**Round electro-permanent magnetic chuck for vertical grinders**

**Who and why**
- Shops that grind large steel rings. Jaws squeeze thin rings out of round, and an ordinary flat magnet pulls a warped ring flat, so it springs back after grinding.

**Work**
- Flat rings and discs, 300 to 1000 mm outside diameter, at up to 350 rpm.
- Warped rings, 700 to 1000 mm, wall 50 mm or more, 8 to 400 kg, at up to 250 rpm. They settle under their own weight and are held as they lie, with faces up to 3 mm above or below a flat plane.
- Weak hold for centring, then full hold. Rings come off nearly unmagnetised.

**Loads**
- At least 80 N/cm² on thick, clean steel wherever a ring is held.
- Wheel force: 500 N down at any spot, 1000 N sideways.
- A power cut must not release the ring.
- A support left loose must not leave the table at start-up.

**Machine**
- Table 1000 mm across, with a 16 mm centre pin and M16 threads 40 mm deep: nine on 940 mm, three on 210 mm.
- Height at most 220 mm; turning circle at most 1200 mm; mass at most 850 kg.
- Balance grade G6.3.
- Customers' work stops use DIN 508 T-nuts, size 10.

**Control unit (existing)**
- Three channels, pulsed in turn: 360 V, at most 150 A, 0.2 s.
- Seven-contact VG 95234 plug, shell 24, pulled before the table turns.

**Environment**
- Flood coolant and swarf; chuck at up to 60 °C; IP67 with the plug out.

**Use and supply**
- One person sets a new ring size with hand tools.
- 40 a year.
- We build workholding, with our own machining, fabrication and assembly. Regional suppliers cover castings, forgings, sheet metal, plastics, rubber, electrical work, heat treatment, coatings and standard parts.

# The design

**What decides the design**

The plug is out while the table turns, so magnets must hold alone. The hard case is a thin, warped 1000 mm ring: it needs support close to its own shape, and a grip that doesn't pull it flat. Coolant must stay out of 360 V windings.

**1. Poles run radially, eighteen of them**

Concentric poles lose because a 50 mm wall may cover only one of them. Radial poles of alternating polarity are all bridged by a ring of any diameter.

The count must be even for polarity and divisible by three for an even three-point support.
- Twelve poles put supports 249 mm apart at 475 mm radius (2π × 475 / 12). Eighteen give 166 mm.
- With twenty-four, supports 60 mm wide with 5 mm gaps can't come further in than 247 mm radius at the nose. Their pads then end at 362 mm and overhang a 700 mm ring by 12 mm.
- With eighteen, the noses close to 185 mm and the pads end at 300 mm.

**2. AlNiCo magnets, switched as a whole**

A pair of neodymium and AlNiCo magnets releases by cancelling two fluxes, and that balance shifts with the ring. AlNiCo alone can be magnetised weakly, fully, or down to nearly nothing by decaying alternating pulses. Its low coercivity is the price: the ring should be in place before full magnetising.

Each pole but one stands on four stacks, 32 mm high: two of 44 × 24 mm and two of 80 × 50 mm. Less their screw holes and rounded corners, they have 98.4 cm² of face, or about 11 mWb at 1.1 T. A 25 cm² pad at 80 N/cm² needs 1.42 T, or 3.5 mWb. The rest covers leakage.

The socket takes the room of one outer small stack, so that pole keeps 90% of its magnet area.

**3. Coils sized by the control unit**

Each stack has 70 turns of 1.7 mm wire. Six poles in series need about 400 m, which is 3 ohm, so 360 V drives 120 A against the 150 A limit. That makes 8,400 ampere-turns cold. At 60 °C it is about 7,200, or 225 kA/m over 32 mm, some 4.5 times AlNiCo 5's coercivity.

**4. Keeping flux out of the body**

The body is the return path under the magnets, but a short circuit beside the poles. Resin 7.5 mm wide separates each pole from the pocket wall. Pole screws are austenitic stainless. Each rail stands on a 5 mm foot of the pole's outline, so its overhanging ends clear the body by 5 mm of air.

The floor is 55 mm thick, which leaves 33 mm under the pole screws' holes, and 15.5 mm under the one above the balance pocket.

**5. Rails for flat work, extensions for warped rings**

Eighteen steel rails, 25 mm high, start at 125 mm radius. They carry flat work directly and can be reground. Their slots are DIN 650, size 10, to suit the customers' stops.

Pole extensions slide in the slots. One M8 screw clamps each, and a pin keeps block and T-nut in line. At 24 N m the screw pulls about 15 kN (24 / (0.2 × 0.008)). Two oiled faces at 0.1 resist 3 kN. A 2.1 kg extension at its outer stop pulls outward with about 700 N at 250 rpm, and the wheel may add 1000 N.

**6. Three fixed supports, fifteen that follow the ring**

Three fixed extensions, 120° apart, define the plane without rocking. The other fifteen must meet the ring where it lies.

Vertical plungers lose: each needs its own lock, fifteen more to tighten under every ring, and their side play is an air gap in the flux path. Instead, a spring pushes a steel wedge up a slope, and the ring presses it down. The flux crosses the closed sliding face, which at mid-stroke has about as much contact area as the 25 cm² pad.

Magnetising presses the ring onto the wedge and the wedge onto the slope, and friction locks it. The slopes therefore get a film of oil but no low-friction coat.

The slope is 45°. At 60° the same wedge would stand about 31 mm taller, and the raised chuck would reach 231 mm. Travel is 3.5 mm of height either way.

**7. Sealing and the socket**

Resin fills the pockets and covers the pole screws. Seven leads pass a rubber bung into a dry room 80 mm deep behind the socket, where slack lets a worn socket be drawn out and changed. A gasket seals the flange and a bayonet cap closes the mouth. Cap and socket sit in a recess inside the 500 mm radius. A shallow pocket opposite offsets most of the missing steel.

**Making them, at 40 chucks a year**

- **Body:** S235 plate, turned, milled, stress-relieved before finishing, ground and plated. Pocket corners are R8 for the cutter.
- **Poles and rails:** milled from S235 flat bar and ground. Rail tops are ground as a set on the chuck.
- **Extensions and wedges:** milled S235, ground and blackened. The three fixed blocks of a chuck are ground together to one height.
- **Formers:** injection-moulded glass-filled nylon. With 1,400 small and 1,440 large a year, tools make sense. They need draft, even walls and side cores.
- **Coils:** machine-wound on the formers.
- **T-nuts and guide keys:** milled, from C45 and brass.
- **End plates:** laser-cut stainless sheet, bent, then drilled.
- **Gasket:** cut from nitrile sheet.
- **Resin:** epoxy, poured under vacuum.
- **Bought:** magnets, socket, cap, bung, pins, screws and nuts.

**Order of assembly**

1. Wind the coils. Glue the long leads to the pocket walls.
2. Stand the magnets on guide studs and slip the coils over them.
3. Join the coils in three chains, fit bung and earth screw, then poles and their screws.
4. Test resistance, insulation and polarity while repair is still possible. Pot, then plug the screw holes.
5. Fit gasket and socket, then the rails. Grind the rails and trim the balance.
6. Build the extensions, slide them in from the rim and fit the stops behind them.
7. Fit the cap and bolt the chuck down. All twelve M16 screws are reached between or inside the rails.

**Check against the brief**

| Target | Verdict |
|---|---|
| Flat work from 300 mm | Met for support only; rails run from 250 to 1000 mm, but a 300 mm disc covers only the inner 25 mm of each, and needs stops that aren't yet shown to reach it |
| Warped rings 700 to 1000 mm | Met; pads' outer edges close to about 600 mm diameter |
| Held as they lie | To be tested; a warped ring's shape is measured before and after full hold |
| 3 mm up or down | Missed for some shapes; wedges move 3.5 mm either way from the fixed supports' plane. A ring with three crests on these needs 6 mm, but fits when turned by 30°. A saddle-shaped ring needs over 5 mm however it is turned, so it fits only up to about 2 mm of warp either way. The wedges need 6 mm of travel either way, which covers both shapes however they are turned; the bases' ridges must be lowered to stay clear of wide rings, and both changes take sliding face from raised wedges: whether these still hold with 80 N/cm² has to be worked out |
| 400 kg ring | Met; 1,310 N on each fixed support, 0.5 N/mm² on its pad |
| Settles from 8 kg | To be tested; about 7 kg on oiled slopes, an estimate. A spring gives 5.4 N with its 5.4 N wedge level. At a friction of 0.15, 4.5 N of ring overcomes it (0.71 × (0.68 × 4.5 + 0.85 × 5.4) = 5.4), or 68 N on all fifteen; springs of 6.5 N would take 10 kg. Raised, a spring still gives 4.9 N, and 4.4 N lifts the wedge (3.8 × 1.15). Lighter rings are pressed down by hand or by the weak first pulse. The longer travel would squeeze these springs further, so it needs its own |
| 80 N/cm² | Missed at one pole and under wide flat work; estimate 2,270 N on a 25 cm² wedge pad, 91 N/cm², but only 74 over the socket (91 × 0.9²). That pole needs larger or stronger magnets, to be worked out, and is the one to measure, with its wedge raised. A 1000 mm disc covers 213 cm² of each rail, where 11 mWb gives at most 0.52 T, or 11 N/cm². The rails' tops must be relieved to narrower lands, whose size has to be worked out |
| Wheel 500 N down | Missed on the wedges; a locked one is estimated to bear 600 N under a thin ring at rest, or 490 N over the socket (600 × 0.9²). At 250 rpm its own outward pull, about 180 N, takes some 220 N of that at a friction of 0.1 (180 × 1.1 / 0.9), which leaves 380 N, or 270 N over the socket. The wedges need a flatter slope, to be worked out with their longer travel, and the new magnets over the socket must cover this load too |
| Wheel 1000 N sideways | To be tested; 18 × 2,270 N × 0.1 is 4.1 kN on the extensions. A 300 mm disc on the rails is the worst case: 18 × 7.7 cm² × 80 N/cm² × 0.1 is 1.1 kN. That is too little for a spinning disc, so the manual tells customers to hold discs and rings under 400 mm with their own stops, clamped in the slots. A 400 mm disc covers 27 cm² of each rail, which gives 3.9 kN (18 × 27 × 80 × 0.1). Whether the stops reach a 300 mm disc, 15 mm inside the slots' ends, is to be checked |
| Hold through a power cut | Met; no current while holding |
| Weak hold, clean release | To be tested |
| 350 and 250 rpm | To be tested by overspeed run |
| Loose support at start-up | Missed; an M4 screw and lock nut stop one that slides early, but aren't meant to catch one at full speed. Magnetism can hold a loose one until then, so a stronger stop must replace them, worked out and tested to catch 2.1 kg at that speed |
| Height 220 mm | Met, 200 mm with wedges raised, 202 with the longer travel |
| Turning circle 1200 mm | Met, 1064 mm with extensions fully out and wedges down, 1069 with the longer travel |
| Mass 850 kg | Met, about 750 kg: body 460, poles 90, rails 80, magnets and copper 65, extensions 40, the rest resin and fittings |
| G6.3 | To be tested; trimmed on each finished chuck |
| Table, T-nuts, plug | Met; M16 screws enter the table by 31 mm |
| Control unit, 150 A | Met, 120 A cold |
| IP67 | To be tested, capped |
| Coolant and swarf | To be tested on the wedges; their slopes have no wipers, and coolant may wash off the oil |
| One person, hand tools | Met; one screw per 2.1 kg extension. To clear the rails for flat work, the stops come out too |

Potting also means that a failed coil can't be repaired. I accept that for the sealing.

**Open points, not yet in the model that follows**

- These hold up release: extension stops, magnets over the socket, the wedges' slope, travel and springs, rail tops for wide flat work, and the reach of stops to a 300 mm disc.

design.py (build123d, millimetres) builds the pieces and their assembly, and ends with product, the parts list, where each made piece names the folder of its shop programs. Its other words: bodies: what moves as one, the first standing still; joins: how the copies of a body hold; joints: a tree, each at 0 in the pose drawn; stops: copies that meet at the end of a range; springs: their two ends; order: each copy with the way it comes from, and how far; show: about six seconds of the product at work; stands: false if it is held, hung or bolted down; mounted: what a wall, door or bench holds; hosted: borne by the machine named in part_of; part_of: the larger machine; carries: the load of its use; yearly: how many are made in a year; spec: the ratings, loads, sizes and flows of such a product; harnesses: wires and cables with their ends, holds and runs, cut to length.

FILE: design.py
"""Radial-pole electro-permanent magnetic chuck, 1000 mm, with fixed and flexible pole extensions."""
from math import cos, dist, radians, sin, sqrt, tan

from build123d import *


# Body. Radii run along x of each pole's frame; the first pole lies over the socket.
BODY_R, BODY_H, BODY_EDGE = 500, 117, 1.5
POLES, FIRST_POLE = 18, 250
PITCH = 360 / POLES
BOSS_R, POCKET_END, POCKET_W = 127.5, 490, 85
POCKET_CORNER, LAND_TIP = 8, 3
BOLT_RINGS = [(470, 9, -10), (105, 3, 30)]  # radius, number and first angle of the ISO 4762 M16 table screws
BOLT_HOLE, BOLT_BORE, BOLT_SINK, BOLT_EDGE = 17.5, 26, 18, 0.8
BOLT_L = 130  # the tips go 1.9 d into the machine's table
TABLE_Z = BOLT_L + BOLT_SINK - BODY_H
LIFT_D, LIFT_Z, LIFT_CSK = 16, 40, 20  # M16 for DIN 580 lifting eyes, 350 kg each sideways
LIFT_DEPTH, LIFT_ANGLES = 36, (60, 180, 300)
CENTRE_D, CENTRE_DEPTH = 16, 16  # 16 H7 centring bore in the back
CENTRE_SCREW_Y, M4_DEPTH = 15, 12  # two M4 beside it
RECESS_W, RECESS_H, RECESS_BACK, RECESS_CORNER = 144, 71, 463, 12
ROOM_L = 80  # dry room behind the socket, for the slack of its leads
BUNG_X, BUNG_D, BUNG_H, BUNG_HOLE = 429, 16, 6, 13.5  # the leads pass a rubber bung, which keeps the resin out of that room
BUNG_CIRCLE, BUNG_SQUEEZE, WIRE_D = 5, 1.2, 2.1
SHELF_FROM = 456  # the first pocket is shallow over the recess
BALANCE_X, BALANCE_L, BALANCE_W = -380, 120, 240  # a pocket in the back balances the finished chuck
BALANCE_DEPTH = 17.5
EARTH_AT, LUG_D, LUG_T = (447, 33), 9, 0.8  # earth screw and its ring terminal

BORDER = 7.5  # resin between pole and body
POLE_H, MAGNET_H, LAYERS = 30, 16, 2
SMALL, LARGE, MAGNET_CORNER = (44, 24), (80, 50), 2  # AlNiCo blocks
STACKS = [(170, SMALL), (264, LARGE), (368, LARGE), (454, SMALL)]
POLE_SINK, PLUG_H = 12.5, 4  # resin over each pole screw closes its hole, 0.5 under the pole's face
FORMER_H, FORMER_PLAY = 30.5, 0.2  # lower than its magnets: the pole bears on these, and resin seals round them
FORMER_WALL, FLANGE_RIM, FORMER_ROOT, FORMER_DRAFT, GATE_SCAR = 1.7, 1.5, 0.6, 0.5, 0.1
LEAD_X, LEAD_SLOT = 10, 2.5  # the winding's sleeved start leaves by a slot in the upper flange
# Five layers of 14 turns, 1.8 over the enamel, and a wrap of tape: 3 ohm a channel, 120 A and 8,400 ampere-turns at 360 V
COIL_BUILD, TURNS, COIL_WIRE = 9.5, 70, 1.7  # each coil's tiers are wound as one
TUBE = FORMER_PLAY + FORMER_WALL
FLANGE = TUBE + COIL_BUILD
POLE_Z = BODY_H - POLE_H
FLOOR_Z = POLE_Z - LAYERS * MAGNET_H
SHELF_Z = POLE_Z - BORDER
POLE_FROM, POLE_TO, POLE_W = BOSS_R + BORDER, POCKET_END - BORDER, POCKET_W - 2 * BORDER
M8_HOLE, M8_BORE, M8_SINK = 9, 15, 9.5
M8_DEPTH = 22

# Rails. Each stands on a foot of the pole's outline, clear of the body.
RAIL_FROM, RAIL_W, RAIL_H, RAIL_FOOT = 125, 80, 25, 5
RAIL_GAP, RAIL_CORNER, RAIL_EDGE = 10, 2, 0.8
RAIL_TOP = BODY_H + RAIL_H
RAIL_SCREWS = [(150, 0)] + [(x, y) for x in (300, 465) for y in (-25, 25)]
SLOT_W, SLOT_LIP, SLOT_HEAD_W, SLOT_HEAD_H = 10, 10, 17, 8  # DIN 650 T-slot 10
SLOT_FROM = 169.5
STOP_X, STOP_Z = 490, 19  # ejection stop: an M4 screw from the side and its lock nut in the slot
STOP_BORE, STOP_SINK, M4_HOLE, NUT_FLATS = 8, 6, 4.5, 7
TNUT_W, TNUT_NECK, TNUT_HEAD_H, TNUT_H = 15, 9.7, 6, 12  # section of the DIN 508 T-nut 10 x M8
TNUT_END = 7.5

# Extensions: x runs outward from the nose
EXT_AT, FIXED = 197, (2, 8, 14)
EXT_L, EXT_W, EXT_H = 110, 60, 54
EXT_END_W, EXT_TAPER, EXT_BLEND, NOSE_H, PAD_L = 50, 50, 800, 13, 50
CLAMP_X, CLAMP_BORE = 35, 14
CLAMP_SEAT = 14
PIN_X, PIN_D, PIN_L = 68, 6, 24  # the ISO 8741 grooved pin lines the block up on its T-nut
PIN_IN, PIN_HOLE_DEPTH, PIN_HOLE = 12, 13, 6.1
SLOPE, RIDGE_H, RIDGE_FLAT, TOE_H = 45, 49, 3, 3
HEEL_H, HEEL_CUT, WEDGE_NOSE = 8, 10, 3  # the wedge's lower corner, and its ends cut square to the slope
RIDGE_X, HEEL_X = EXT_L - (RIDGE_H - TOE_H), EXT_L - (HEEL_H - TOE_H)
WEDGE_H = EXT_H - HEEL_H
WEDGE_PROFILE = [(0, 0), (HEEL_CUT, HEEL_CUT), (HEEL_CUT, WEDGE_H), (HEEL_CUT - PAD_L, WEDGE_H), (HEEL_CUT - PAD_L - WEDGE_NOSE, WEDGE_H - WEDGE_NOSE)]
RISE, SINK = 3.5, 3.5  # 7 mm stroke about the height of the fixed extensions
UP, DOWN = RISE / sin(radians(SLOPE)), SINK / sin(radians(SLOPE))
ON_SLOPE = Rot(0, SLOPE, 0)  # x runs down the slope, z stands square on it
KEY_L, KEY_NECK, KEY_HEAD_W, KEY_HEAD_H = 18, 12, 17, 3  # the T-shaped key keeps the wedge on its base
KEY_CORNER, KEY_SUNK, KEY_PLAY, KEY_CSK, KEY_THREAD = 3.5, 2, 0.2, 9, 12
GUIDE_LIP, GUIDE_HEAD_W, GUIDE_HEAD_H = 4, 18, 3.5  # the wedge's slot for the key
GUIDE_CORNER, GUIDE_RUNOUT = 3.2, 4
KEY_X, GUIDE_L = -UP - KEY_L / 2, UP + KEY_L + DOWN
KEY_TOP = GUIDE_LIP + KEY_PLAY + KEY_HEAD_H
# 4.9 N raised and 5.4 N level, against 3.8 N of wedge. On the bases' oiled slopes a ring of about 7 kg presses all fifteen down.
SPRING_D, SPRING_WIRE, SPRING_FREE, SPRING_COILS = 6, 0.5, 82, 32
SPRING_Z, SPRING_HOLE, SPRING_SEAT = 4.4, 6.5, 52
SPRING_L = SPRING_SEAT - UP - KEY_L
PLATE_W, PLATE_T, PLATE_LEG = 45, 1.5, 6
PLATE_BEND, PLATE_GAP, PLATE_CORNER = 1.5, 1, 1.5
PLATE_KNEE = HEEL_CUT / cos(radians(SLOPE)) + 0.6  # the bend clears the wedge's corner
PLATE_SCREW_D, PLATE_HOLE, PLATE_SCREW_Z = 3, 3.2, 11
PLATE_THREAD = 8

# Socket: VG 95234 box receptacle, shell 24, seven contacts, with a three-stud bayonet coupling
SOCKET_Z, SOCKET_FLANGE, SOCKET_T, SOCKET_CORNER = 28, 44.5, 3.5, 4
SOCKET_HOLES, SOCKET_HOLE = 34.9, 3.7
SHELL_D, SHELL_BORE, SHELL_L = 38, 31, 20
SOCKET_BACK_D, SOCKET_BACK_L, SOCKET_BORE, M3_DEPTH = 35.6, 16, 36, 10
CUP_D, CUP_L, CUP_CIRCLE = 4.5, 6, 10.5  # solder cups
GASKET_T, GASKET_SET = 1.5, 1.2  # as cut and as squeezed
CAP_D, CAP_L, CAP_FLUTES = 42, 25, 48
CAP_DEPTH, CAP_PLAY, LINER_T, LINER_SET = 16, 0.2, 2, 1.6
STUD_D, STUD_H, RAMP_LEAD, CAP_TURN = 2.4, 1.5, 18, 120  # a third of a turn frees the studs; the ramps' detents are left out
STUD_Z = CAP_DEPTH + STUD_D / 2 - RAMP_LEAD * CAP_TURN / 360
CAP_Z = SOCKET_T + SHELL_L - CAP_DEPTH

BOTTOM = (Align.CENTER, Align.CENTER, Align.MIN)
TOP = (Align.CENTER, Align.CENTER, Align.MAX)


def turned(x, y, angle):
    a = radians(angle)
    return x * cos(a) - y * sin(a), x * sin(a) + y * cos(a)


def stacks_of(pole):
    """The socket's recess and leads take the room of the first pole's last, small stack."""
    return STACKS[:-1] if pole == 0 else STACKS


def pocket_corners(first_end):
    """The star of pockets, as x, y and corner radius."""
    land = POCKET_W / 2 / tan(radians(PITCH / 2))
    corners = []
    for pole in range(POLES):
        end = POCKET_END if pole else first_end
        for x, y, r in (end, -POCKET_W / 2, POCKET_CORNER), (end, POCKET_W / 2, POCKET_CORNER), (land, POCKET_W / 2, LAND_TIP):
            corners.append((*turned(x, y, pole * PITCH), r))
    return corners


def pocket_plan(first_end):
    with BuildSketch() as plan:
        Polygon(*[(x, y) for x, y, _ in pocket_corners(first_end)], align=None)
        fillet(plan.vertices().sort_by_distance((0, 0, 0))[POLES:], POCKET_CORNER)
        fillet(plan.vertices().sort_by_distance((0, 0, 0))[:POLES], LAND_TIP)
        Circle(BOSS_R, mode=Mode.SUBTRACT)
    return plan.sketch


def pocket_room():
    """The room in the body that takes the magnet system."""
    with BuildPart() as hollow:
        for first_end, floor in (POCKET_END, SHELF_Z), (SHELF_FROM, FLOOR_Z):
            extrude(Pos(0, 0, floor) * pocket_plan(first_end), BODY_H - floor)
    return hollow.part


def sector_bar(start, end, width, gap):
    """Corners of a bar that tapers inward, so that it keeps a gap to its neighbours."""
    half = radians(PITCH / 2)
    tip = start * tan(half) - gap / 2 / cos(half)
    knee = (width / 2 + gap / 2 / cos(half)) / tan(half)
    side = [(start, -tip), (knee, -width / 2), (end, -width / 2)]
    return side + [(x, -y) for x, y in reversed(side)]


def pole_plan():
    with BuildSketch() as plan:
        Polygon(*sector_bar(POLE_FROM, POLE_TO, POLE_W, 2 * BORDER), align=None)
        fillet(plan.vertices().group_by(Axis.X)[0] + plan.vertices().group_by(Axis.X)[-1], RAIL_CORNER)
    return plan.sketch


def rail_plan():
    with BuildSketch() as plan:
        Polygon(*sector_bar(RAIL_FROM - RAIL_GAP, BODY_R + RAIL_GAP, RAIL_W, RAIL_GAP), align=None)
        with Locations(Rot(0, 0, 180)):
            Circle(BODY_R, mode=Mode.INTERSECT)
            Circle(RAIL_FROM, mode=Mode.SUBTRACT)
        fillet(plan.vertices().group_by(Axis.X)[0] + plan.vertices().group_by(Axis.X)[-1], RAIL_CORNER)
    return plan.sketch


def extension_plan():
    side = [(0, -EXT_W / 2), (EXT_TAPER, -EXT_W / 2), (EXT_L, -EXT_END_W / 2)]
    with BuildSketch() as plan:
        Polygon(*side, *[(x, -y) for x, y in reversed(side)], align=None)
        fillet(plan.vertices().group_by(Axis.X)[1], EXT_BLEND)
    return plan.sketch


def round_magnet(size, margin):
    """A magnet's outline, grown by a margin."""
    with BuildSketch() as plan:
        RectangleRounded(size[0] + 2 * margin, size[1] + 2 * margin, MAGNET_CORNER + margin)
    return plan.sketch


SOCKET_FACE = Plane.YZ.offset(RECESS_BACK).shift_origin((RECESS_BACK, 0, SOCKET_Z))
SOCKET_SCREWS = [(x * SOCKET_HOLES / 2, y * SOCKET_HOLES / 2) for x in (-1, 1) for y in (-1, 1)]
CUPS = [turned(CUP_CIRCLE, 0, a) for a in (60, 0, 300, 120, 180, 240)] + [(0, 0)]
BUNG_HOLES = [turned(BUNG_CIRCLE, 0, i * 360 / len(CUPS)) for i in (1, 2, 3, -1, -2, -3, 0)]
FLOOR_HOLES = [turned(x, 0, pole * PITCH) for pole in range(POLES) for x, _ in stacks_of(pole)]
BOLTS = [turned(r, 0, first + i * 360 / n) for r, n, first in BOLT_RINGS for i in range(n)]


def make_body():
    with BuildPart() as body:
        Cylinder(BODY_R, BODY_H, align=BOTTOM)
        chamfer(body.edges().filter_by(GeomType.CIRCLE), BODY_EDGE)
        add(pocket_room(), mode=Mode.SUBTRACT)
        with BuildSketch():
            with Locations((RECESS_BACK, 0)):
                RectangleRounded(RECESS_W, RECESS_W, RECESS_CORNER, align=(Align.MIN, Align.CENTER))
        extrude(amount=RECESS_H, mode=Mode.SUBTRACT)
        with BuildSketch():
            with Locations((BALANCE_X, 0)):
                RectangleRounded(BALANCE_L, BALANCE_W, RECESS_CORNER)
        extrude(amount=BALANCE_DEPTH, mode=Mode.SUBTRACT)
        with Locations(*[(x, y, BODY_H) for x, y in BOLTS]):
            CounterBoreHole(BOLT_HOLE / 2, BOLT_BORE / 2, BOLT_SINK)
            Cone(BOLT_BORE / 2, BOLT_BORE / 2 + BOLT_EDGE, BOLT_EDGE, align=TOP, mode=Mode.SUBTRACT)
        with Locations(*[(x, y, FLOOR_Z) for x, y in FLOOR_HOLES]):
            Cylinder(8 / 2, M8_DEPTH, align=TOP, mode=Mode.SUBTRACT)
        with Locations((*EARTH_AT, FLOOR_Z)):
            Cylinder(4 / 2, M4_DEPTH, align=TOP, mode=Mode.SUBTRACT)
        with Locations((BUNG_X, 0, FLOOR_Z)):
            Cylinder(BUNG_D / 2, BUNG_H, align=TOP, mode=Mode.SUBTRACT)
            Cylinder(BUNG_HOLE / 2, FLOOR_Z - SOCKET_Z, align=TOP, mode=Mode.SUBTRACT)
        with Locations(*[Rot(0, 0, a) * Pos(BODY_R, 0, LIFT_Z) * Rot(0, 90, 0) for a in LIFT_ANGLES]):
            CounterSinkHole(LIFT_D / 2, LIFT_CSK / 2, LIFT_DEPTH, 90)
        with Locations(SOCKET_FACE):
            Cylinder(SOCKET_BORE / 2, ROOM_L, align=TOP, mode=Mode.SUBTRACT)
            with Locations(*SOCKET_SCREWS):
                Cylinder(3 / 2, M3_DEPTH, align=TOP, mode=Mode.SUBTRACT)
        Hole(CENTRE_D / 2, CENTRE_DEPTH)
        with Locations((0, CENTRE_SCREW_Y), (0, -CENTRE_SCREW_Y)):
            Hole(4 / 2, M4_DEPTH)
    return body.part


def make_magnet(size):
    with BuildPart() as magnet:
        extrude(round_magnet(size, 0), MAGNET_H)
        Hole(M8_HOLE / 2)
    return magnet.part


def make_former(size):
    with BuildPart() as former:
        extrude(round_magnet(size, FLANGE), FLANGE_RIM)
        loft([Pos(0, 0, FLANGE_RIM) * round_magnet(size, FLANGE), Pos(0, 0, FORMER_WALL) * round_magnet(size, TUBE)])
        extrude(round_magnet(size, TUBE), FORMER_H / 2)
        fillet(former.edges().filter_by_position(Axis.Z, FORMER_WALL - 0.01, FORMER_WALL + 0.01), FORMER_ROOT)
        mirror(about=Plane.XY.offset(FORMER_H / 2))
        extrude(Pos(0, 0, FORMER_H) * round_magnet(size, FORMER_PLAY), -FORMER_H, taper=-FORMER_DRAFT, mode=Mode.SUBTRACT)
        with Locations((0, 0, FORMER_H)), GridLocations(size[0] - 2 * LEAD_X, size[1] + 2 * FLANGE, 2, 2):
            Box(LEAD_SLOT, 2 * (COIL_BUILD - FORMER_ROOT), 2 * FORMER_WALL, align=TOP, mode=Mode.SUBTRACT)
    return former.part


def make_coil(size):
    with BuildPart() as coil:
        with BuildSketch():
            add(round_magnet(size, FLANGE))
            add(round_magnet(size, TUBE), mode=Mode.SUBTRACT)
        extrude(amount=FORMER_H - 2 * FORMER_WALL)
        fillet([edge for face in coil.faces().filter_by(Axis.Z) for edge in face.inner_wires()[0].edges()], FORMER_ROOT)
    return coil.part


def make_pole():
    with BuildPart() as pole:
        extrude(pole_plan(), POLE_H)
        with Locations(*[(x, 0, POLE_H) for x, _ in STACKS]):
            CounterBoreHole(M8_HOLE / 2, M8_BORE / 2, POLE_SINK)
        with Locations(*[(x, y, POLE_H) for x, y in RAIL_SCREWS]):
            Hole(8 / 2, M8_DEPTH)
    return pole.part


def make_resin():
    # The film between each former and its magnets is left out
    with BuildPart() as resin:
        add(pocket_room())
        with BuildSketch(Plane.XY.offset(POLE_Z)):
            with PolarLocations(0, POLES):
                add(pole_plan())
        extrude(amount=POLE_H, mode=Mode.SUBTRACT)
        with Locations((STACKS[-1][0], 0, POLE_Z)):  # it fills the hole that the first pole has to spare
            Cylinder(M8_HOLE / 2, POLE_H - POLE_SINK, align=BOTTOM)
            with Locations((0, 0, POLE_H - POLE_SINK)):
                Cylinder(M8_BORE / 2, 8 + PLUG_H, align=BOTTOM)
        for margin, height in (FLANGE, FORMER_H + GATE_SCAR), (0, POLE_Z - FLOOR_Z):
            with BuildSketch(Plane.XY.offset(FLOOR_Z)):
                add([Rot(0, 0, pole * PITCH) * Pos(x, 0) * round_magnet(size, margin) for pole in range(POLES) for x, size in stacks_of(pole)])
            extrude(amount=height, mode=Mode.SUBTRACT)
        with Locations((*EARTH_AT, FLOOR_Z)):
            Cylinder(LUG_D / 2, LUG_T + 4, align=BOTTOM, mode=Mode.SUBTRACT)
    return resin.part


def make_plug():
    # The resin that runs down round the screw's head is left out
    with BuildPart() as plug:
        Cylinder(M8_BORE / 2, PLUG_H, align=BOTTOM)
    return plug.part


def make_rail():
    with BuildPart() as rail:
        extrude(pole_plan(), RAIL_FOOT)
        extrude(Pos(0, 0, RAIL_FOOT) * rail_plan(), RAIL_H - RAIL_FOOT)
        for width, z, height in (SLOT_W, RAIL_H, SLOT_LIP), (SLOT_HEAD_W, RAIL_H - SLOT_LIP, SLOT_HEAD_H):
            with BuildSketch(Plane.XY.offset(z)):
                SlotCenterPoint((BODY_R, 0), (SLOT_FROM, 0), width)
            extrude(amount=-height, mode=Mode.SUBTRACT)
        with Locations(*[(x, y, RAIL_H) for x, y in RAIL_SCREWS]):
            CounterBoreHole(M8_HOLE / 2, M8_BORE / 2, M8_SINK)
        chamfer(rail.faces().sort_by(Axis.Z)[-1].edges(), RAIL_EDGE)
        with Locations(Pos(STOP_X, -RAIL_W / 2, STOP_Z) * Rot(90, 0, 0)):
            CounterBoreHole(M4_HOLE / 2, STOP_BORE / 2, STOP_SINK, RAIL_W / 2)
    return rail.part


def extension_block(*roof):
    """The block under a roof line, with its clamp screw's hole and its orientation pin's."""
    with BuildPart() as block:
        with BuildSketch(Plane.XZ):
            Polygon((0, 0), (EXT_L, 0), *roof, (0, NOSE_H), align=None)
        extrude(amount=EXT_W / 2, both=True)
        extrude(extension_plan(), EXT_H, mode=Mode.INTERSECT)
        with Locations((CLAMP_X, 0, EXT_H)):
            CounterBoreHole(M8_HOLE / 2, CLAMP_BORE / 2, EXT_H - CLAMP_SEAT)
        with Locations((PIN_X, 0)):
            Hole(PIN_D / 2, PIN_HOLE_DEPTH)
    return block.part


def make_fixed_extension():
    return extension_block((EXT_L, EXT_H), (EXT_L - PAD_L, EXT_H))


def make_extension_base():
    key_seat = Plane(Pos(HEEL_X, 0, HEEL_H) * ON_SLOPE * Pos(KEY_X, 0))
    with BuildPart() as base:
        add(extension_block((EXT_L, TOE_H), (RIDGE_X, RIDGE_H), (RIDGE_X - RIDGE_FLAT, RIDGE_H)))
        with BuildSketch(key_seat):
            RectangleRounded(KEY_L, KEY_NECK, KEY_CORNER)
        extrude(amount=-KEY_SUNK, mode=Mode.SUBTRACT)
        with Locations(key_seat):
            Hole(4 / 2, KEY_SUNK + KEY_THREAD)
    return base.part


def make_wedge():
    """The origin is the heel, where the sliding face meets the end face."""
    slope = Plane(ON_SLOPE)
    with BuildPart() as wedge:
        with BuildSketch(Plane.XZ):
            Polygon(*WEDGE_PROFILE, align=None)
        extrude(amount=EXT_END_W / 2, both=True)
        with BuildSketch(slope):
            RectangleRounded(2 * GUIDE_L, KEY_NECK, GUIDE_CORNER)
        extrude(amount=GUIDE_LIP, mode=Mode.SUBTRACT)
        with BuildSketch(slope.offset(GUIDE_LIP)):
            SlotCenterPoint((0, 0), (GUIDE_RUNOUT - GUIDE_L, 0), GUIDE_HEAD_W)
        extrude(amount=GUIDE_HEAD_H, mode=Mode.SUBTRACT)
        for z, d, depth in (SPRING_Z, SPRING_HOLE, SPRING_SEAT), (PLATE_SCREW_Z, PLATE_SCREW_D, PLATE_THREAD):
            with Locations(ON_SLOPE * Pos(0, 0, z) * Rot(0, 90, 0)):
                Hole(d / 2, depth)
    return wedge.part


def make_guide_key():
    """The origin lies in the plane of the slope."""
    with BuildPart() as key:
        with BuildSketch(Plane.XY.offset(-KEY_SUNK)):
            RectangleRounded(KEY_L - KEY_PLAY, KEY_NECK - KEY_PLAY, KEY_CORNER)
        extrude(amount=KEY_SUNK + KEY_TOP)
        with BuildSketch(Plane.XY.offset(KEY_TOP)):
            RectangleRounded(KEY_L - KEY_PLAY, KEY_HEAD_W, KEY_CORNER)
        extrude(amount=-KEY_HEAD_H)
        with Locations((0, 0, KEY_TOP)):
            CounterSinkHole(M4_HOLE / 2, KEY_CSK / 2, counter_sink_angle=90)
    return key.part


def make_end_plate():
    """Lies on the wedge's end face, z = 0, and is bent up along its outer face."""
    with BuildPart() as plate:
        with BuildSketch(Plane.XZ):
            with BuildLine():
                line = FilletPolyline((PLATE_GAP, 0), (PLATE_KNEE, 0), Vector(PLATE_KNEE, 0) + turned(PLATE_LEG, 0, -SLOPE), radius=PLATE_BEND)
                offset(line, PLATE_T, side=Side.LEFT)
            make_face()
        extrude(amount=PLATE_W / 2, both=True)
        fillet(plate.edges().filter_by(lambda e: abs(e.length - PLATE_T) < 0.01).group_by(Axis.X)[-1], PLATE_CORNER)
        with Locations((PLATE_SCREW_Z, 0)):
            Hole(PLATE_HOLE / 2)
    return plate.part


def make_spring():
    with BuildPart() as spring:
        Cylinder(SPRING_D / 2, SPRING_L, align=BOTTOM)
        Hole(SPRING_D / 2 - SPRING_WIRE)
    return spring.part


def make_t_nut():
    """The origin is on the thread's axis, level with the shoulders."""
    length = PIN_X - CLAMP_X + 2 * TNUT_END
    with BuildPart() as nut:
        with Locations(((PIN_X - CLAMP_X) / 2, 0)):
            Box(length, TNUT_W, TNUT_HEAD_H, align=TOP)
            Box(length, TNUT_NECK, TNUT_H - TNUT_HEAD_H, align=BOTTOM)
        Hole(8 / 2)
        with Locations((PIN_X - CLAMP_X, 0)):
            Hole(PIN_HOLE / 2)
    return nut.part


def make_gasket():
    with BuildPart() as gasket:
        with BuildSketch():
            RectangleRounded(SOCKET_FLANGE, SOCKET_FLANGE, SOCKET_CORNER)
            Circle(SOCKET_BORE / 2, mode=Mode.SUBTRACT)
            with Locations(*SOCKET_SCREWS):
                Circle(SOCKET_HOLE / 2, mode=Mode.SUBTRACT)
        extrude(amount=GASKET_T)
    return gasket.part


# Bought parts
def bayonet_ramp():
    """A stud's groove, from its stop out through the shell's end."""
    with BuildPart() as ramp:
        with BuildLine():
            Helix(RAMP_LEAD, RAMP_LEAD / 2, SHELL_D / 2)
        with BuildSketch(Plane.XZ):
            with Locations((SHELL_D / 2, -CAP_PLAY / 4)):
                Rectangle(2 * (STUD_H + CAP_PLAY), STUD_D + CAP_PLAY)
        sweep(is_frenet=True)
    run_out = 5
    return Pos(0, 0, -RAMP_LEAD * run_out / 360) * Rot(0, 0, -run_out) * ramp.part


def make_socket():
    ramp = bayonet_ramp()
    with BuildPart() as socket:
        with BuildSketch():
            RectangleRounded(SOCKET_FLANGE, SOCKET_FLANGE, SOCKET_CORNER)
            with Locations(*SOCKET_SCREWS):
                Circle(SOCKET_HOLE / 2, mode=Mode.SUBTRACT)
        extrude(amount=SOCKET_T)
        Cylinder(SHELL_D / 2, SOCKET_T + SHELL_L, align=BOTTOM)
        Cylinder(SOCKET_BACK_D / 2, SOCKET_BACK_L, align=TOP)
        with Locations((0, 0, SOCKET_T + SHELL_L)):
            Hole(SHELL_BORE / 2, CAP_DEPTH)
        with Locations(*[(x, y, -SOCKET_BACK_L - CUP_L) for x, y in CUPS]):
            Cylinder(CUP_D / 2, CUP_L, align=BOTTOM)
            Cylinder(3.6 / 2, CUP_L + SOCKET_BACK_L + SHELL_L, align=BOTTOM)
        with Locations((0, 0, CAP_Z + STUD_Z)), PolarLocations(0, 3):
            add(ramp, mode=Mode.SUBTRACT)
    return socket.part


def make_cap():
    with BuildPart() as cap:
        Cylinder(CAP_D / 2, CAP_L, align=BOTTOM)
        chamfer(cap.edges().sort_by(Axis.Z)[-1], 1)
        with PolarLocations(CAP_D / 2, CAP_FLUTES):
            Box(0.5, 0.5, 2 * CAP_L, rotation=(0, 0, 45), mode=Mode.SUBTRACT)
        Hole((SHELL_D + CAP_PLAY) / 2, CAP_DEPTH + LINER_SET)
        with Locations((0, 0, STUD_Z)), PolarLocations(SHELL_D / 2 - STUD_H, 3):
            Cylinder(STUD_D / 2, STUD_H + 1, rotation=(0, 90, 0), align=BOTTOM)
    return cap.part


def make_cap_liner():
    with BuildPart() as liner:
        Cylinder((SHELL_D + CAP_PLAY) / 2, LINER_T, align=TOP)
    return liner.part


def make_bung():
    with BuildPart() as bung:
        Cylinder((BUNG_D + BUNG_SQUEEZE) / 2, BUNG_H, align=TOP)
        with Locations(*BUNG_HOLES):
            Hole(WIRE_D / 2)
    return bung.part


def make_grooved_pin():
    with BuildPart() as pin:
        Cylinder(PIN_D / 2, PIN_L, align=BOTTOM)
        with Locations((0, 0, PIN_L)):  # three grooves raise this half to 6.25; it is drawn round and 0.1 tight
            Cylinder((PIN_D + 0.1) / 2, PIN_IN, align=TOP)
        chamfer([pin.edges().sort_by(Axis.Z)[i] for i in (0, -1)], 0.6)
    return pin.part


def make_cap_screw(d, length):
    head, key = {4: (7, 3), 8: (13, 6), 16: (24, 14)}[d]
    with BuildPart() as screw:
        Cylinder(head / 2, d, align=BOTTOM)
        chamfer(screw.edges().sort_by(Axis.Z)[-1], d / 10)
        Cylinder(d / 2, length, align=TOP)
        with BuildSketch(Plane.XY.offset(d)):
            RegularPolygon(key / 2, 6, major_radius=False)
        extrude(amount=-0.55 * d, mode=Mode.SUBTRACT)
    return screw.part


def make_countersunk_screw():
    with BuildPart() as screw:
        Cone(4 / 2, 8.96 / 2, 2.48, align=TOP)
        Cylinder(4 / 2, 16, align=TOP)
        with BuildSketch():
            RegularPolygon(2.5 / 2, 6, major_radius=False)
        extrude(amount=-1.8, mode=Mode.SUBTRACT)
    return screw.part


def make_button_screw():
    with BuildPart() as screw:
        Cylinder(5.7 / 2, 1.65, align=BOTTOM)
        fillet(screw.edges().sort_by(Axis.Z)[-1], 1.4)
        Cylinder(PLATE_SCREW_D / 2, 6, align=TOP)
        with BuildSketch(Plane.XY.offset(1.65)):
            RegularPolygon(2 / 2, 6, major_radius=False)
        extrude(amount=-1, mode=Mode.SUBTRACT)
    return screw.part


def make_slotted_screw():
    with BuildPart() as screw:
        Cylinder(5.5 / 2, 2, align=BOTTOM)
        fillet(screw.edges().sort_by(Axis.Z)[-1], 0.5)
        Cylinder(3 / 2, 10, align=TOP)
        with Locations((0, 0, 2)):
            Box(6, 0.8, 0.9, align=TOP, mode=Mode.SUBTRACT)
    return screw.part


def make_lock_nut():
    with BuildPart() as nut:
        with BuildSketch():
            RegularPolygon(NUT_FLATS / 2, 6, major_radius=False, rotation=30)
        extrude(amount=3.2)
        Cylinder(6.6 / 2, 5, align=BOTTOM)
        chamfer(nut.edges().sort_by(Axis.Z)[-1], 0.5)
        Hole(4 / 2)
    return nut.part

# Places
CHUCK = Pos(0, 0, TABLE_Z) * Rot(0, 0, FIRST_POLE)
AT_POLE = [CHUCK * Rot(0, 0, pole * PITCH) for pole in range(POLES)]
AT_STACK = {size: [AT_POLE[pole] * Pos(x, 0, FLOOR_Z) for pole in range(POLES) for x, s in stacks_of(pole) if s == size] for size in (SMALL, LARGE)}
AT_EXTENSION = [at * Pos(EXT_AT, 0, RAIL_TOP) for at in AT_POLE]
FLEXIBLE = [pole for pole in range(POLES) if pole not in FIXED]
AT_HEEL = [AT_EXTENSION[pole] * Pos(HEEL_X, 0, HEEL_H) for pole in FLEXIBLE]
AT_SLOPE = [at * ON_SLOPE for at in AT_HEEL]
AT_END_FACE = [at * Plane((0, 0, 0), x_dir=(0, 0, 1), z_dir=(1, 0, 0)).location for at in AT_SLOPE]
AT_STOP = [at * Pos(STOP_X, 0, BODY_H + STOP_Z) * Rot(90, 0, 0) for at in AT_POLE]
AT_SOCKET = CHUCK * SOCKET_FACE.location
AT_CAP = AT_SOCKET * Pos(0, 0, GASKET_SET + CAP_Z)

if __name__ == "__main__":
    small_magnet, small_former, small_coil = make_magnet(SMALL), make_former(SMALL), make_coil(SMALL)
    large_magnet, large_former, large_coil = make_magnet(LARGE), make_former(LARGE), make_coil(LARGE)
    steel_pole, rail, fixed, base, wedge = make_pole(), make_rail(), make_fixed_extension(), make_extension_base(), make_wedge()
    key, plate, spring, pin, t_nut, nut = make_guide_key(), make_end_plate(), make_spring(), make_grooved_pin(), make_t_nut(), make_lock_nut()
    m16x130, m8x65, m8x30, m4x35 = make_cap_screw(16, BOLT_L), make_cap_screw(8, 65), make_cap_screw(8, 30), make_cap_screw(4, 35)
    key_screw, plate_screw, socket_screw, plug = make_countersunk_screw(), make_button_screw(), make_slotted_screw(), make_plug()
    assembly = Compound(children=[
        CHUCK * make_body(),  # Body-1
        *[at * Pos(0, 0, i * MAGNET_H) * small_magnet for i in range(LAYERS) for at in AT_STACK[SMALL]],  # Small magnet
        *[at * Pos(0, 0, i * MAGNET_H) * large_magnet for i in range(LAYERS) for at in AT_STACK[LARGE]],  # Large magnet
        *[at * small_former for at in AT_STACK[SMALL]],  # Small former
        *[at * large_former for at in AT_STACK[LARGE]],  # Large former
        *[at * Pos(0, 0, FORMER_WALL) * small_coil for at in AT_STACK[SMALL]],  # Small coil
        *[at * Pos(0, 0, FORMER_WALL) * large_coil for at in AT_STACK[LARGE]],  # Large coil
        *[at * Pos(0, 0, POLE_Z) * steel_pole for at in AT_POLE],  # Pole
        *[CHUCK * Pos(x, y, BODY_H - POLE_SINK) * m8x65 for x, y in FLOOR_HOLES],  # Pole screw
        *[CHUCK * Pos(x, y, BODY_H - POLE_SINK + 8) * plug for x, y in FLOOR_HOLES],  # Resin plug
        CHUCK * Pos(*EARTH_AT, FLOOR_Z + LUG_T) * make_cap_screw(4, 8),  # Earth screw-1
        CHUCK * Pos(BUNG_X, 0, FLOOR_Z) * make_bung(),  # Bung-1
        AT_SOCKET * make_gasket(),  # Gasket-1
        AT_SOCKET * Pos(0, 0, GASKET_SET) * make_socket(),  # Socket-1
        *[AT_SOCKET * Pos(x, y, GASKET_SET + SOCKET_T) * socket_screw for x, y in SOCKET_SCREWS],  # Socket screw
        AT_CAP * make_cap(),  # Cap-1
        AT_CAP * Pos(0, 0, CAP_DEPTH + LINER_SET) * make_cap_liner(),  # Cap liner-1
        CHUCK * make_resin(),  # Resin-1
        *[at * Pos(0, 0, BODY_H) * rail for at in AT_POLE],  # Rail
        *[at * Pos(x, y, RAIL_TOP - M8_SINK) * m8x30 for at in AT_POLE for x, y in RAIL_SCREWS],  # Rail screw
        *[at * Pos(0, 0, RAIL_W / 2 - STOP_SINK) * m4x35 for at in AT_STOP],  # Stop screw
        *[at * Pos(0, 0, SLOT_W / 2) * Rot(180, 0, 0) * nut for at in AT_STOP],  # Stop nut
        *[AT_EXTENSION[pole] * fixed for pole in FIXED],  # Fixed extension
        *[AT_EXTENSION[pole] * base for pole in FLEXIBLE],  # Extension base
        *[at * Pos(PIN_X, 0, PIN_IN - PIN_L) * pin for at in AT_EXTENSION],  # Orientation pin
        *[at * Pos(CLAMP_X, 0, -SLOT_LIP) * t_nut for at in AT_EXTENSION],  # T-nut
        *[at * Pos(CLAMP_X, 0, CLAMP_SEAT) * m8x30 for at in AT_EXTENSION],  # Clamp screw
        *[at * Pos(KEY_X, 0) * key for at in AT_SLOPE],  # Guide key
        *[at * Pos(KEY_X, 0, KEY_TOP) * key_screw for at in AT_SLOPE],  # Key screw
        *[at * Pos(SPRING_Z, 0, -SPRING_SEAT) * spring for at in AT_END_FACE],  # Spring
        *[at * wedge for at in AT_HEEL],  # Wedge
        *[at * plate for at in AT_END_FACE],  # End plate
        *[at * Pos(PLATE_SCREW_Z, 0, PLATE_T) * plate_screw for at in AT_END_FACE],  # Plate screw
        *[CHUCK * Pos(x, y, BODY_H - BOLT_SINK) * m16x130 for x, y in BOLTS],  # Table screw
    ])


def names(piece, count, first=1):
    return [f"{piece}-{first + i}" for i in range(count)]


def point(at, x=0, y=0, z=0):
    return [round(v, 3) for v in (at * Pos(x, y, z)).position]


def way(at, x=0, y=0, z=0):
    return [round(v, 6) for v in ((at * Pos(x, y, z)).position - at.position).normalized()]


def made(folder, material, finish):
    return {"folder": folder, "material": material, "finish": finish}


def thread(male, d, pitch, start, end):
    return [{"male": male, "d": d, "pitch": pitch, "from": [0, 0, start], "to": [0, 0, end]}]


STEEL, ABOVE, BELOW = "mild steel S235", [0, 0, 1], [0, 0, -1]
CAP = "bayonet sealing cap VG 95234, shell 24, with liner, IP67"
SIZES = {"Small": SMALL, "Large": LARGE}
BLOCK = {pole: f"Fixed extension-{i + 1}" for i, pole in enumerate(FIXED)} | {pole: f"Extension base-{i + 1}" for i, pole in enumerate(FLEXIBLE)}
# One extension slides until its T-nut meets the slot's round end, or the stop nut.
# All eighteen together keep their 5 mm gaps only to 12 mm inward; smaller rings lie on the rails.
INWARD = SLOT_FROM - sqrt(SLOT_W**2 - TNUT_NECK**2) / 2 + TNUT_END - EXT_AT - CLAMP_X
OUTWARD = STOP_X - NUT_FLATS / 2 - TNUT_END - EXT_AT - PIN_X

bodies, joints, stops, springs, order = {"chuck": ["Body-1"], "cap": ["Cap-1", "Cap liner-1"]}, [], [], [], [{"put": ["Body-1"]}]
joins = [["Resin-1", copy, "glue"] for copy in ["Body-1", "Bung-1", *names("Pole", POLES)]] + [["Bung-1", "Body-1", "press"]]
plugs = names("Resin plug", len(FLOOR_HOLES))
joins += [[copy, f"Pole-{pole + 1}", "glue"] for copy, pole in zip(plugs, [pole for pole in range(POLES) for _ in stacks_of(pole)])]
# Guide studs in the floor's holes pilot magnets and poles until the screws take their place
for name, size in SIZES.items():
    count = len(AT_STACK[size])
    formers, coils = names(f"{name} former", count), names(f"{name} coil", count)
    joins += [[coil, other, "glue"] for coil, former in zip(coils, formers) for other in (former, "Resin-1")]
    order += [{"put": names(f"{name} magnet", count, 1 + i * count), "from": ABOVE, "travel": 70} for i in range(LAYERS)]
    order += [{"group": f"{name} coils", "steps": [{"put": formers}, {"put": coils, "in_place": "wound"}]}, {"put": [f"@{name} coils"], "from": ABOVE, "travel": 70}]
# Once the rails are on, their tops are ground as a set and the chuck is trimmed to G6.3;
# both steps stand with the single pieces
order += [{"put": ["Bung-1"], "from": ABOVE, "travel": 80},
          {"put": ["Earth screw-1"], "from": ABOVE, "travel": 80},
          {"put": names("Pole", POLES), "from": ABOVE, "travel": 40},
          {"put": names("Pole screw", len(FLOOR_HOLES)), "from": ABOVE, "travel": 85},
          {"put": ["Resin-1"], "in_place": "poured"},
          {"put": plugs, "in_place": "poured"},
          *[{"put": copies, "from": way(CHUCK, 1), "travel": 70} for copies in (["Gasket-1"], ["Socket-1"], names("Socket screw", 4))],
          {"put": names("Rail", POLES), "from": ABOVE, "travel": 30},
          {"put": names("Rail screw", POLES * len(RAIL_SCREWS)), "from": ABOVE, "travel": 45}]

for pole, at in enumerate(AT_EXTENSION):
    n, block = pole + 1, BLOCK[pole]
    carried = [block, f"Orientation pin-{n}", f"T-nut-{n}", f"Clamp screw-{n}"]
    joins.append([f"Orientation pin-{n}", block, "press"])
    # The clamp screw, at 24 N m, squeezes the rail's lips; the half turn that frees it is no joint
    joints.append({"name": f"set {n}", "type": "slide", "on": "chuck", "moves": f"extension {n}", "at": point(at, CLAMP_X), "axis": way(at, 1),
                   "range": [INWARD, OUTWARD], "holds_by": [f"T-nut-{n}", f"Rail-{n}"]})
    stops += [{"joint": f"set {n}", "at": INWARD, "between": [f"T-nut-{n}", f"Rail-{n}"]},
              {"joint": f"set {n}", "at": OUTWARD, "between": [f"T-nut-{n}", f"Stop nut-{n}"]}]
    steps = [{"put": [block]}, {"put": [f"Orientation pin-{n}"], "from": BELOW, "travel": 15}]
    if pole in FLEXIBLE:
        i = FLEXIBLE.index(pole) + 1
        slope = AT_SLOPE[i - 1]
        carried += [f"Guide key-{i}", f"Key screw-{i}", f"Spring-{i}"]
        bodies[f"wedge {i}"] = [f"Wedge-{i}", f"End plate-{i}", f"Plate screw-{i}"]
        joints.append({"name": f"level {i}", "type": "slide", "on": f"extension {n}", "moves": f"wedge {i}", "at": point(slope, KEY_X), "axis": way(slope, -1),
                       "range": [-DOWN, UP], "holds_by": "load", "posed": True})
        stops += [{"joint": f"level {i}", "at": -DOWN, "between": [f"Wedge-{i}", f"Guide key-{i}"]},
                  {"joint": f"level {i}", "at": UP, "between": [f"End plate-{i}", f"Guide key-{i}"]}]
        springs.append({"copy": f"Spring-{i}", "from": [f"extension {n}", point(slope, SPRING_L - SPRING_SEAT, 0, SPRING_Z)], "to": [f"wedge {i}", point(slope, -SPRING_SEAT, 0, SPRING_Z)]})
        steps += [{"put": [f"{piece}-{i}"], "from": way(slope, x, 0, z), "travel": travel} for piece, x, z, travel in [
            ("Guide key", 0, 1, 10), ("Key screw", 0, 1, 20), ("Spring", -1, 0, 40), ("Wedge", -1, 0, 70), ("End plate", 1, 0, 15), ("Plate screw", 1, 0, 15)]]
    bodies[f"extension {n}"] = carried
    steps += [{"put": [f"T-nut-{n}"], "from": BELOW, "travel": 15}, {"put": [f"Clamp screw-{n}"], "from": ABOVE, "travel": 60}]
    order += [{"group": f"extension {n}", "steps": steps}, {"put": [f"@extension {n}"], "from": way(at, 1), "travel": BODY_R - EXT_AT + 10},
              {"put": [f"Stop nut-{n}"], "from": ABOVE, "travel": 15}, {"put": [f"Stop screw-{n}"], "from": way(at, 0, -1), "travel": 42}]
order += [{"put": bodies["cap"], "from": way(CHUCK, 1), "travel": 40, "lead": RAMP_LEAD, "at": point(AT_CAP)},
          {"put": names("Table screw", len(BOLTS)), "from": ABOVE, "travel": 155}]
joints.append({"name": "cap", "type": "screw", "on": "chuck", "moves": "cap", "at": point(AT_CAP), "axis": way(CHUCK, 1), "pitch": RAMP_LEAD,
               "range": [0, CAP_TURN], "comes_out": True, "holds_by": ["Cap liner-1", "Socket-1"]})

# Wiring: three channels of six poles, from the second pole on, the coils of a channel in series.
# Every second pole is fed at its coils' upper ends, so that north and south alternate.
# Fuses, rectifier and the limit on the pulse rate are in the separate control unit, whose cable plugs into the socket.
# The leads are etched to bond and glued to the walls of the empty pockets; once the coils are in, they are spliced to these and sleeved.
CHANNEL, WIRE, AMPS = POLES // 3, "1.5 mm2 PTFE", 6.6  # pulses of 120 A for 0.2 s, given as their rms over a work cycle
LEAD_Z, LEAD_ANGLE, LANES = (FLOOR_Z + 12, POLE_Z - 8), 20, (FLOOR_Z + 2, FLOOR_Z + 5, FLOOR_Z + 8)
STAND_OFF, WALL_DABS, SPARE = 1.2, (400, 335, 270), 1.02
WALL_Y = POCKET_W / 2 - STAND_OFF


def coil_copy(pole, stack):
    size = STACKS[stack][1]
    name = next(name for name in SIZES if SIZES[name] == size)
    number = sum(s == size for p in range(pole % POLES) for _, s in stacks_of(p)) + sum(s == size for _, s in STACKS[:stack + 1])
    return f"{name} coil-{number}"


def coil_end(pole, stack, finish, facing, side=-1):
    """A coil's start, near its inner end, or its finish, near the outer; the lead leaves inward (-1) or outward (1)."""
    x, (length, width) = STACKS[stack]
    at, (dx, dy) = AT_POLE[pole % POLES], turned(1, 0, LEAD_ANGLE)
    return {"on": coil_copy(pole, stack), "by": "lead", "out": way(at, facing * dx, side * dy),
            "at": point(at, x + (1 if finish else -1) * (length / 2 - LEAD_X), side * (width / 2 + FLANGE), LEAD_Z[(pole + 1 + finish) % 2])}


def row_end(pole):
    return coil_end(pole, len(STACKS) - 1, True, -1, side=1)


def dab(pole, x, y, z, along=(1, 0)):
    return {"by": "glue", "on": "Body-1", "after": "Body-1", "at": point(AT_POLE[pole], x, y, z), "along": way(AT_POLE[pole], *along)}


def along_row(pole, side, z):
    """Inward beside a row: on the pocket's wall, and on past the two inner coils."""
    by_coils = [point(AT_POLE[pole], x + (1 - 2 * i) * (length / 2 - LEAD_X), side * (width / 2 + FLANGE + STAND_OFF), z) for i, (x, (length, width)) in enumerate(STACKS[:2])]
    return [*[dab(pole, x, side * WALL_Y, z) for x in WALL_DABS], *by_coils[::-1]]


def round_boss(side, z):
    """From the first pole's flank round the centre boss, into the gap six poles on, or five on side -1."""
    poles = [side * (i + 1) for i in range(CHANNEL - (side < 0))]
    mouths = [point(AT_POLE[pole], *turned(STACKS[0][0] - SMALL[0] / 2, 0, turn * side * PITCH / 2), z) for pole, turn in ((poles[0], -1), (poles[-1], 1))]
    return [mouths[0], *[dab(pole, BOSS_R + STAND_OFF, 0, z, (0, 1)) for pole in poles], mouths[1]]


def from_socket(pin):
    """A contact, the loop that lets the socket be drawn out past the rim and changed, and the bung."""
    (x, y), (across, up) = BUNG_HOLES[pin], CUPS[pin]
    contact = {"on": "Socket-1", "by": "solder", "at": point(AT_SOCKET, across, up, GASKET_SET - SOCKET_BACK_L - CUP_L), "out": way(CHUCK, -1)}
    loop = [point(CHUCK, RECESS_BACK - ROOM_L + back, across, SOCKET_Z + z) for back, z in ((20, up / 2 - 6), (8, up / 2), (20, up / 4 + 9))]
    return [contact, *loop, point(CHUCK, BUNG_X + x - 5, y, SOCKET_Z + 13), {"by": "Bung-1", "at": point(CHUCK, BUNG_X + x, y, FLOOR_Z - BUNG_H / 2), "along": ABOVE},
            point(CHUCK, BUNG_X + x, 2 * y, FLOOR_Z + 10)]


def wire(net, course, colour="white"):
    """One lead along its course of two ends, holds and points, cut to that length."""
    run, holds, leg = ["from"], {}, [course[0]["at"]]
    for stop in course[1:]:
        leg.append(stop["at"] if isinstance(stop, dict) else stop)
        if isinstance(stop, dict):
            name = "to" if stop is course[-1] else f"hold {len(holds) + 1}"
            holds |= {} if stop is course[-1] else {name: stop}
            run += [round(SPARE * sum(map(dist, leg, leg[1:]))), *leg[1:-1], name]
            leg = leg[-1:]
    return {"name": net, "after": "Earth screw-1", "ends": {"from": course[0], "to": course[-1]}, "holds": holds, "runs": [run],
            "wires": [[net, "from.1", "to.1", f"{WIRE} {colour}", AMPS]]}


FEEDERS = {
    "A1": [*along_row(0, 1, LANES[2])[:-1], coil_end(1, 0, False, 1)],
    "B1": [*along_row(0, 1, LANES[1]), *round_boss(1, LANES[1]), coil_end(CHANNEL + 1, 0, False, -1)],
    "A2": [*along_row(0, 1, LANES[0]), *round_boss(1, LANES[0]), *along_row(CHANNEL, 1, LANES[0])[::-1], row_end(CHANNEL)],
    "C2": [point(CHUCK, 418, -WALL_Y + 2, LEAD_Z[0]), coil_end(0, len(stacks_of(0)) - 1, True, 1)],
    "C1": [*along_row(0, -1, LANES[1]), *round_boss(-1, LANES[1]), coil_end(2 * CHANNEL + 1, 0, False, -1)],
    "B2": [*along_row(0, -1, LANES[0]), *round_boss(-1, LANES[0]), *along_row(2 * CHANNEL, 1, LANES[0])[::-1], row_end(2 * CHANNEL)],
}
harnesses = [wire(f"Channel {net}", from_socket(pin) + course, "black") for pin, (net, course) in enumerate(FEEDERS.items())]
earth = {"on": "Earth screw-1", "by": "ring M4", "at": point(CHUCK, *EARTH_AT, FLOOR_Z), "out": way(CHUCK, 0, -1), "row": ABOVE}
harnesses.append(wire("PE", [*from_socket(len(FEEDERS)), earth], "green-yellow"))
for pole in range(POLES):
    harnesses += [wire(f"Pole {pole + 1} link {i + 1}", [coil_end(pole, i, True, 1), coil_end(pole, i + 1, False, -1)]) for i in range(len(stacks_of(pole)) - 1)]
    if pole % CHANNEL:
        harnesses.append(wire(f"Pole {pole + 1} onward", [row_end(pole), *along_row(pole, 1, LEAD_Z[pole % 2])[:-1], coil_end(pole + 1, 0, False, 1)]))

RAISED = {f"level {i + 1}": UP for i in range(len(FLEXIBLE))}
WARPED = {f"level {i + 1}": DOWN * sin(radians(3 * (pole - FIXED[0]) * PITCH)) for i, pole in enumerate(FLEXIBLE)}

product = {
    "name": "Radial-pole electro-permanent magnetic chuck, 1000 mm",
    "yearly": 40,
    "pieces": {
        "Body": made("body", STEEL, "steel"),  # ground steel under a thin coat of electroless nickel
        **{f"{name} former": made(f"{name.lower()}_former", "PA6-GF30 V0", "black plastic") for name in SIZES},
        **{f"{name} coil": made(f"{name.lower()}_coil", "copper winding", "copper") for name in SIZES},
        **{f"{name} magnet": {"bought": f"AlNiCo 5 block magnet {a} x {b} x {MAGNET_H}, hole {M8_HOLE}, ground, unmagnetised", "finish": "steel", "material": "AlNiCo",
                              "grams": round(a * b * MAGNET_H * 0.007)} for name, (a, b) in SIZES.items()},
        "Pole": made("pole", STEEL, "steel"),
        "Resin": made("resin", "cast epoxy", "#2f7fd0 plastic"),
        "Resin plug": made("resin_plug", "cast epoxy", "#2f7fd0 plastic"),
        "Rail": made("rail", STEEL, "steel"),
        "Fixed extension": made("fixed_extension", STEEL, "blackened steel"),
        "Extension base": made("extension_base", STEEL, "blackened steel"),
        "Wedge": made("wedge", STEEL, "blackened steel"),
        "Guide key": made("guide_key", "brass C360", "brass"),
        "End plate": made("end_plate", "stainless steel 304", "stainless steel"),
        "Spring": made("spring", "stainless steel 304", "stainless steel"),
        "T-nut": made("t_nut", "steel C45", "blackened steel") | {"threads": thread(False, 8, 1.25, -TNUT_HEAD_H, TNUT_H - TNUT_HEAD_H)},
        "Gasket": made("gasket", "rubber NBR", "black rubber"),
        "Socket": {"bought": "circular bayonet socket VG 95234, shell 24, 7 pins, box mount, 500 V 46 A, IP67", "finish": "#23240f paint", "material": "aluminium", "grams": 90},
        "Cap": {"bought": CAP, "finish": "#3a3c14 paint", "material": "aluminium", "grams": 32},
        "Cap liner": {"bought": CAP, "finish": "black rubber", "material": "rubber NBR", "grams": 3},
        "Bung": {"bought": "multi-hole sealing insert for cable glands, 17.2 x 6, 7 holes of 2, nitrile", "finish": "black rubber", "material": "rubber NBR", "grams": 1.5},
        "Orientation pin": {"bought": "grooved pin ISO 8741 6x24", "finish": "steel", "material": "free-cutting steel 11SMnPb30", "grams": 5},
        "Socket screw": {"bought": "slotted cheese head screw ISO 1207 M3x10 with locking patch", "finish": "stainless steel", "material": "stainless steel 304", "grams": 1,
                         "threads": thread(True, 3, 0.5, 0, -10)},
        "Pole screw": {"bought": "ISO4762 M8x65", "material": "stainless steel 304", "finish": "stainless steel"},  # austenitic, so that no flux passes by the magnets
        "Rail screw": {"bought": "ISO4762 M8x30", "finish": "blackened steel"},
        "Clamp screw": {"bought": "ISO4762 M8x30", "finish": "blackened steel"},
        "Stop screw": {"bought": "ISO4762 M4x35", "finish": "blackened steel"},
        "Stop nut": {"bought": "ISO10511 M4"},
        "Key screw": {"bought": "ISO10642 M4x16 with locking patch"},
        "Plate screw": {"bought": "ISO7380 M3x6 with locking patch", "finish": "stainless steel"},
        "Earth screw": {"bought": "ISO4762 M4x8"},
        "Table screw": {"bought": "ISO4762 M16x130", "finish": "blackened steel", "hosted": True},
    },
    "bodies": bodies, "joins": joins, "joints": joints, "stops": stops, "springs": springs, "harnesses": harnesses, "order": order,
    "stands": False, "mounted": ["Body-1", *names("Table screw", len(BOLTS))], "part_of": "vertical grinding machine",
    "carries": [{"on": names("Fixed extension", len(FIXED)), "newtons": 5000}],
    "spec": {"size": [2 * BODY_R, 2 * BODY_R, None], "grams": 750000, "ip": 67,  # with the cap on
             "volts": 400,  # the control unit's supply; the coils get rectified pulses of 360 V
             "watts": 390,  # pulses of 43 kW and nothing while it holds, given as their mean over a work cycle
             "mates": [["Rail-2", "T-slot 10"], ["Body-1", "PCD 940"], ["Body-1", "PCD 210"], ["Body-1", "M16"], ["Body-1", "M4"],
                       ["Body-1", "centring bore 16 H7"], ["Socket-1", "VG 95234 shell 24"]],
             "loads": [{"on": "Fixed extension-1", "newtons": 1400, "way": way(AT_POLE[FIXED[0]], 1)},
                       {"on": "Fixed extension-2", "newtons": 4000, "way": ABOVE}]},
    "show": [{"move": RAISED, "seconds": 0.6},
             {"move": {f"set {pole + 1}": 140 for pole in range(POLES)}, "seconds": 1.6},
             {"move": WARPED, "seconds": 0.9},
             {"move": {"cap": CAP_TURN}, "seconds": 0.8}, {"move": {"cap": 0}, "seconds": 0.8},
             {"move": RAISED, "seconds": 0.6},
             {"move": {f"set {pole + 1}": 0 for pole in range(POLES)}, "seconds": 1.2}],
}
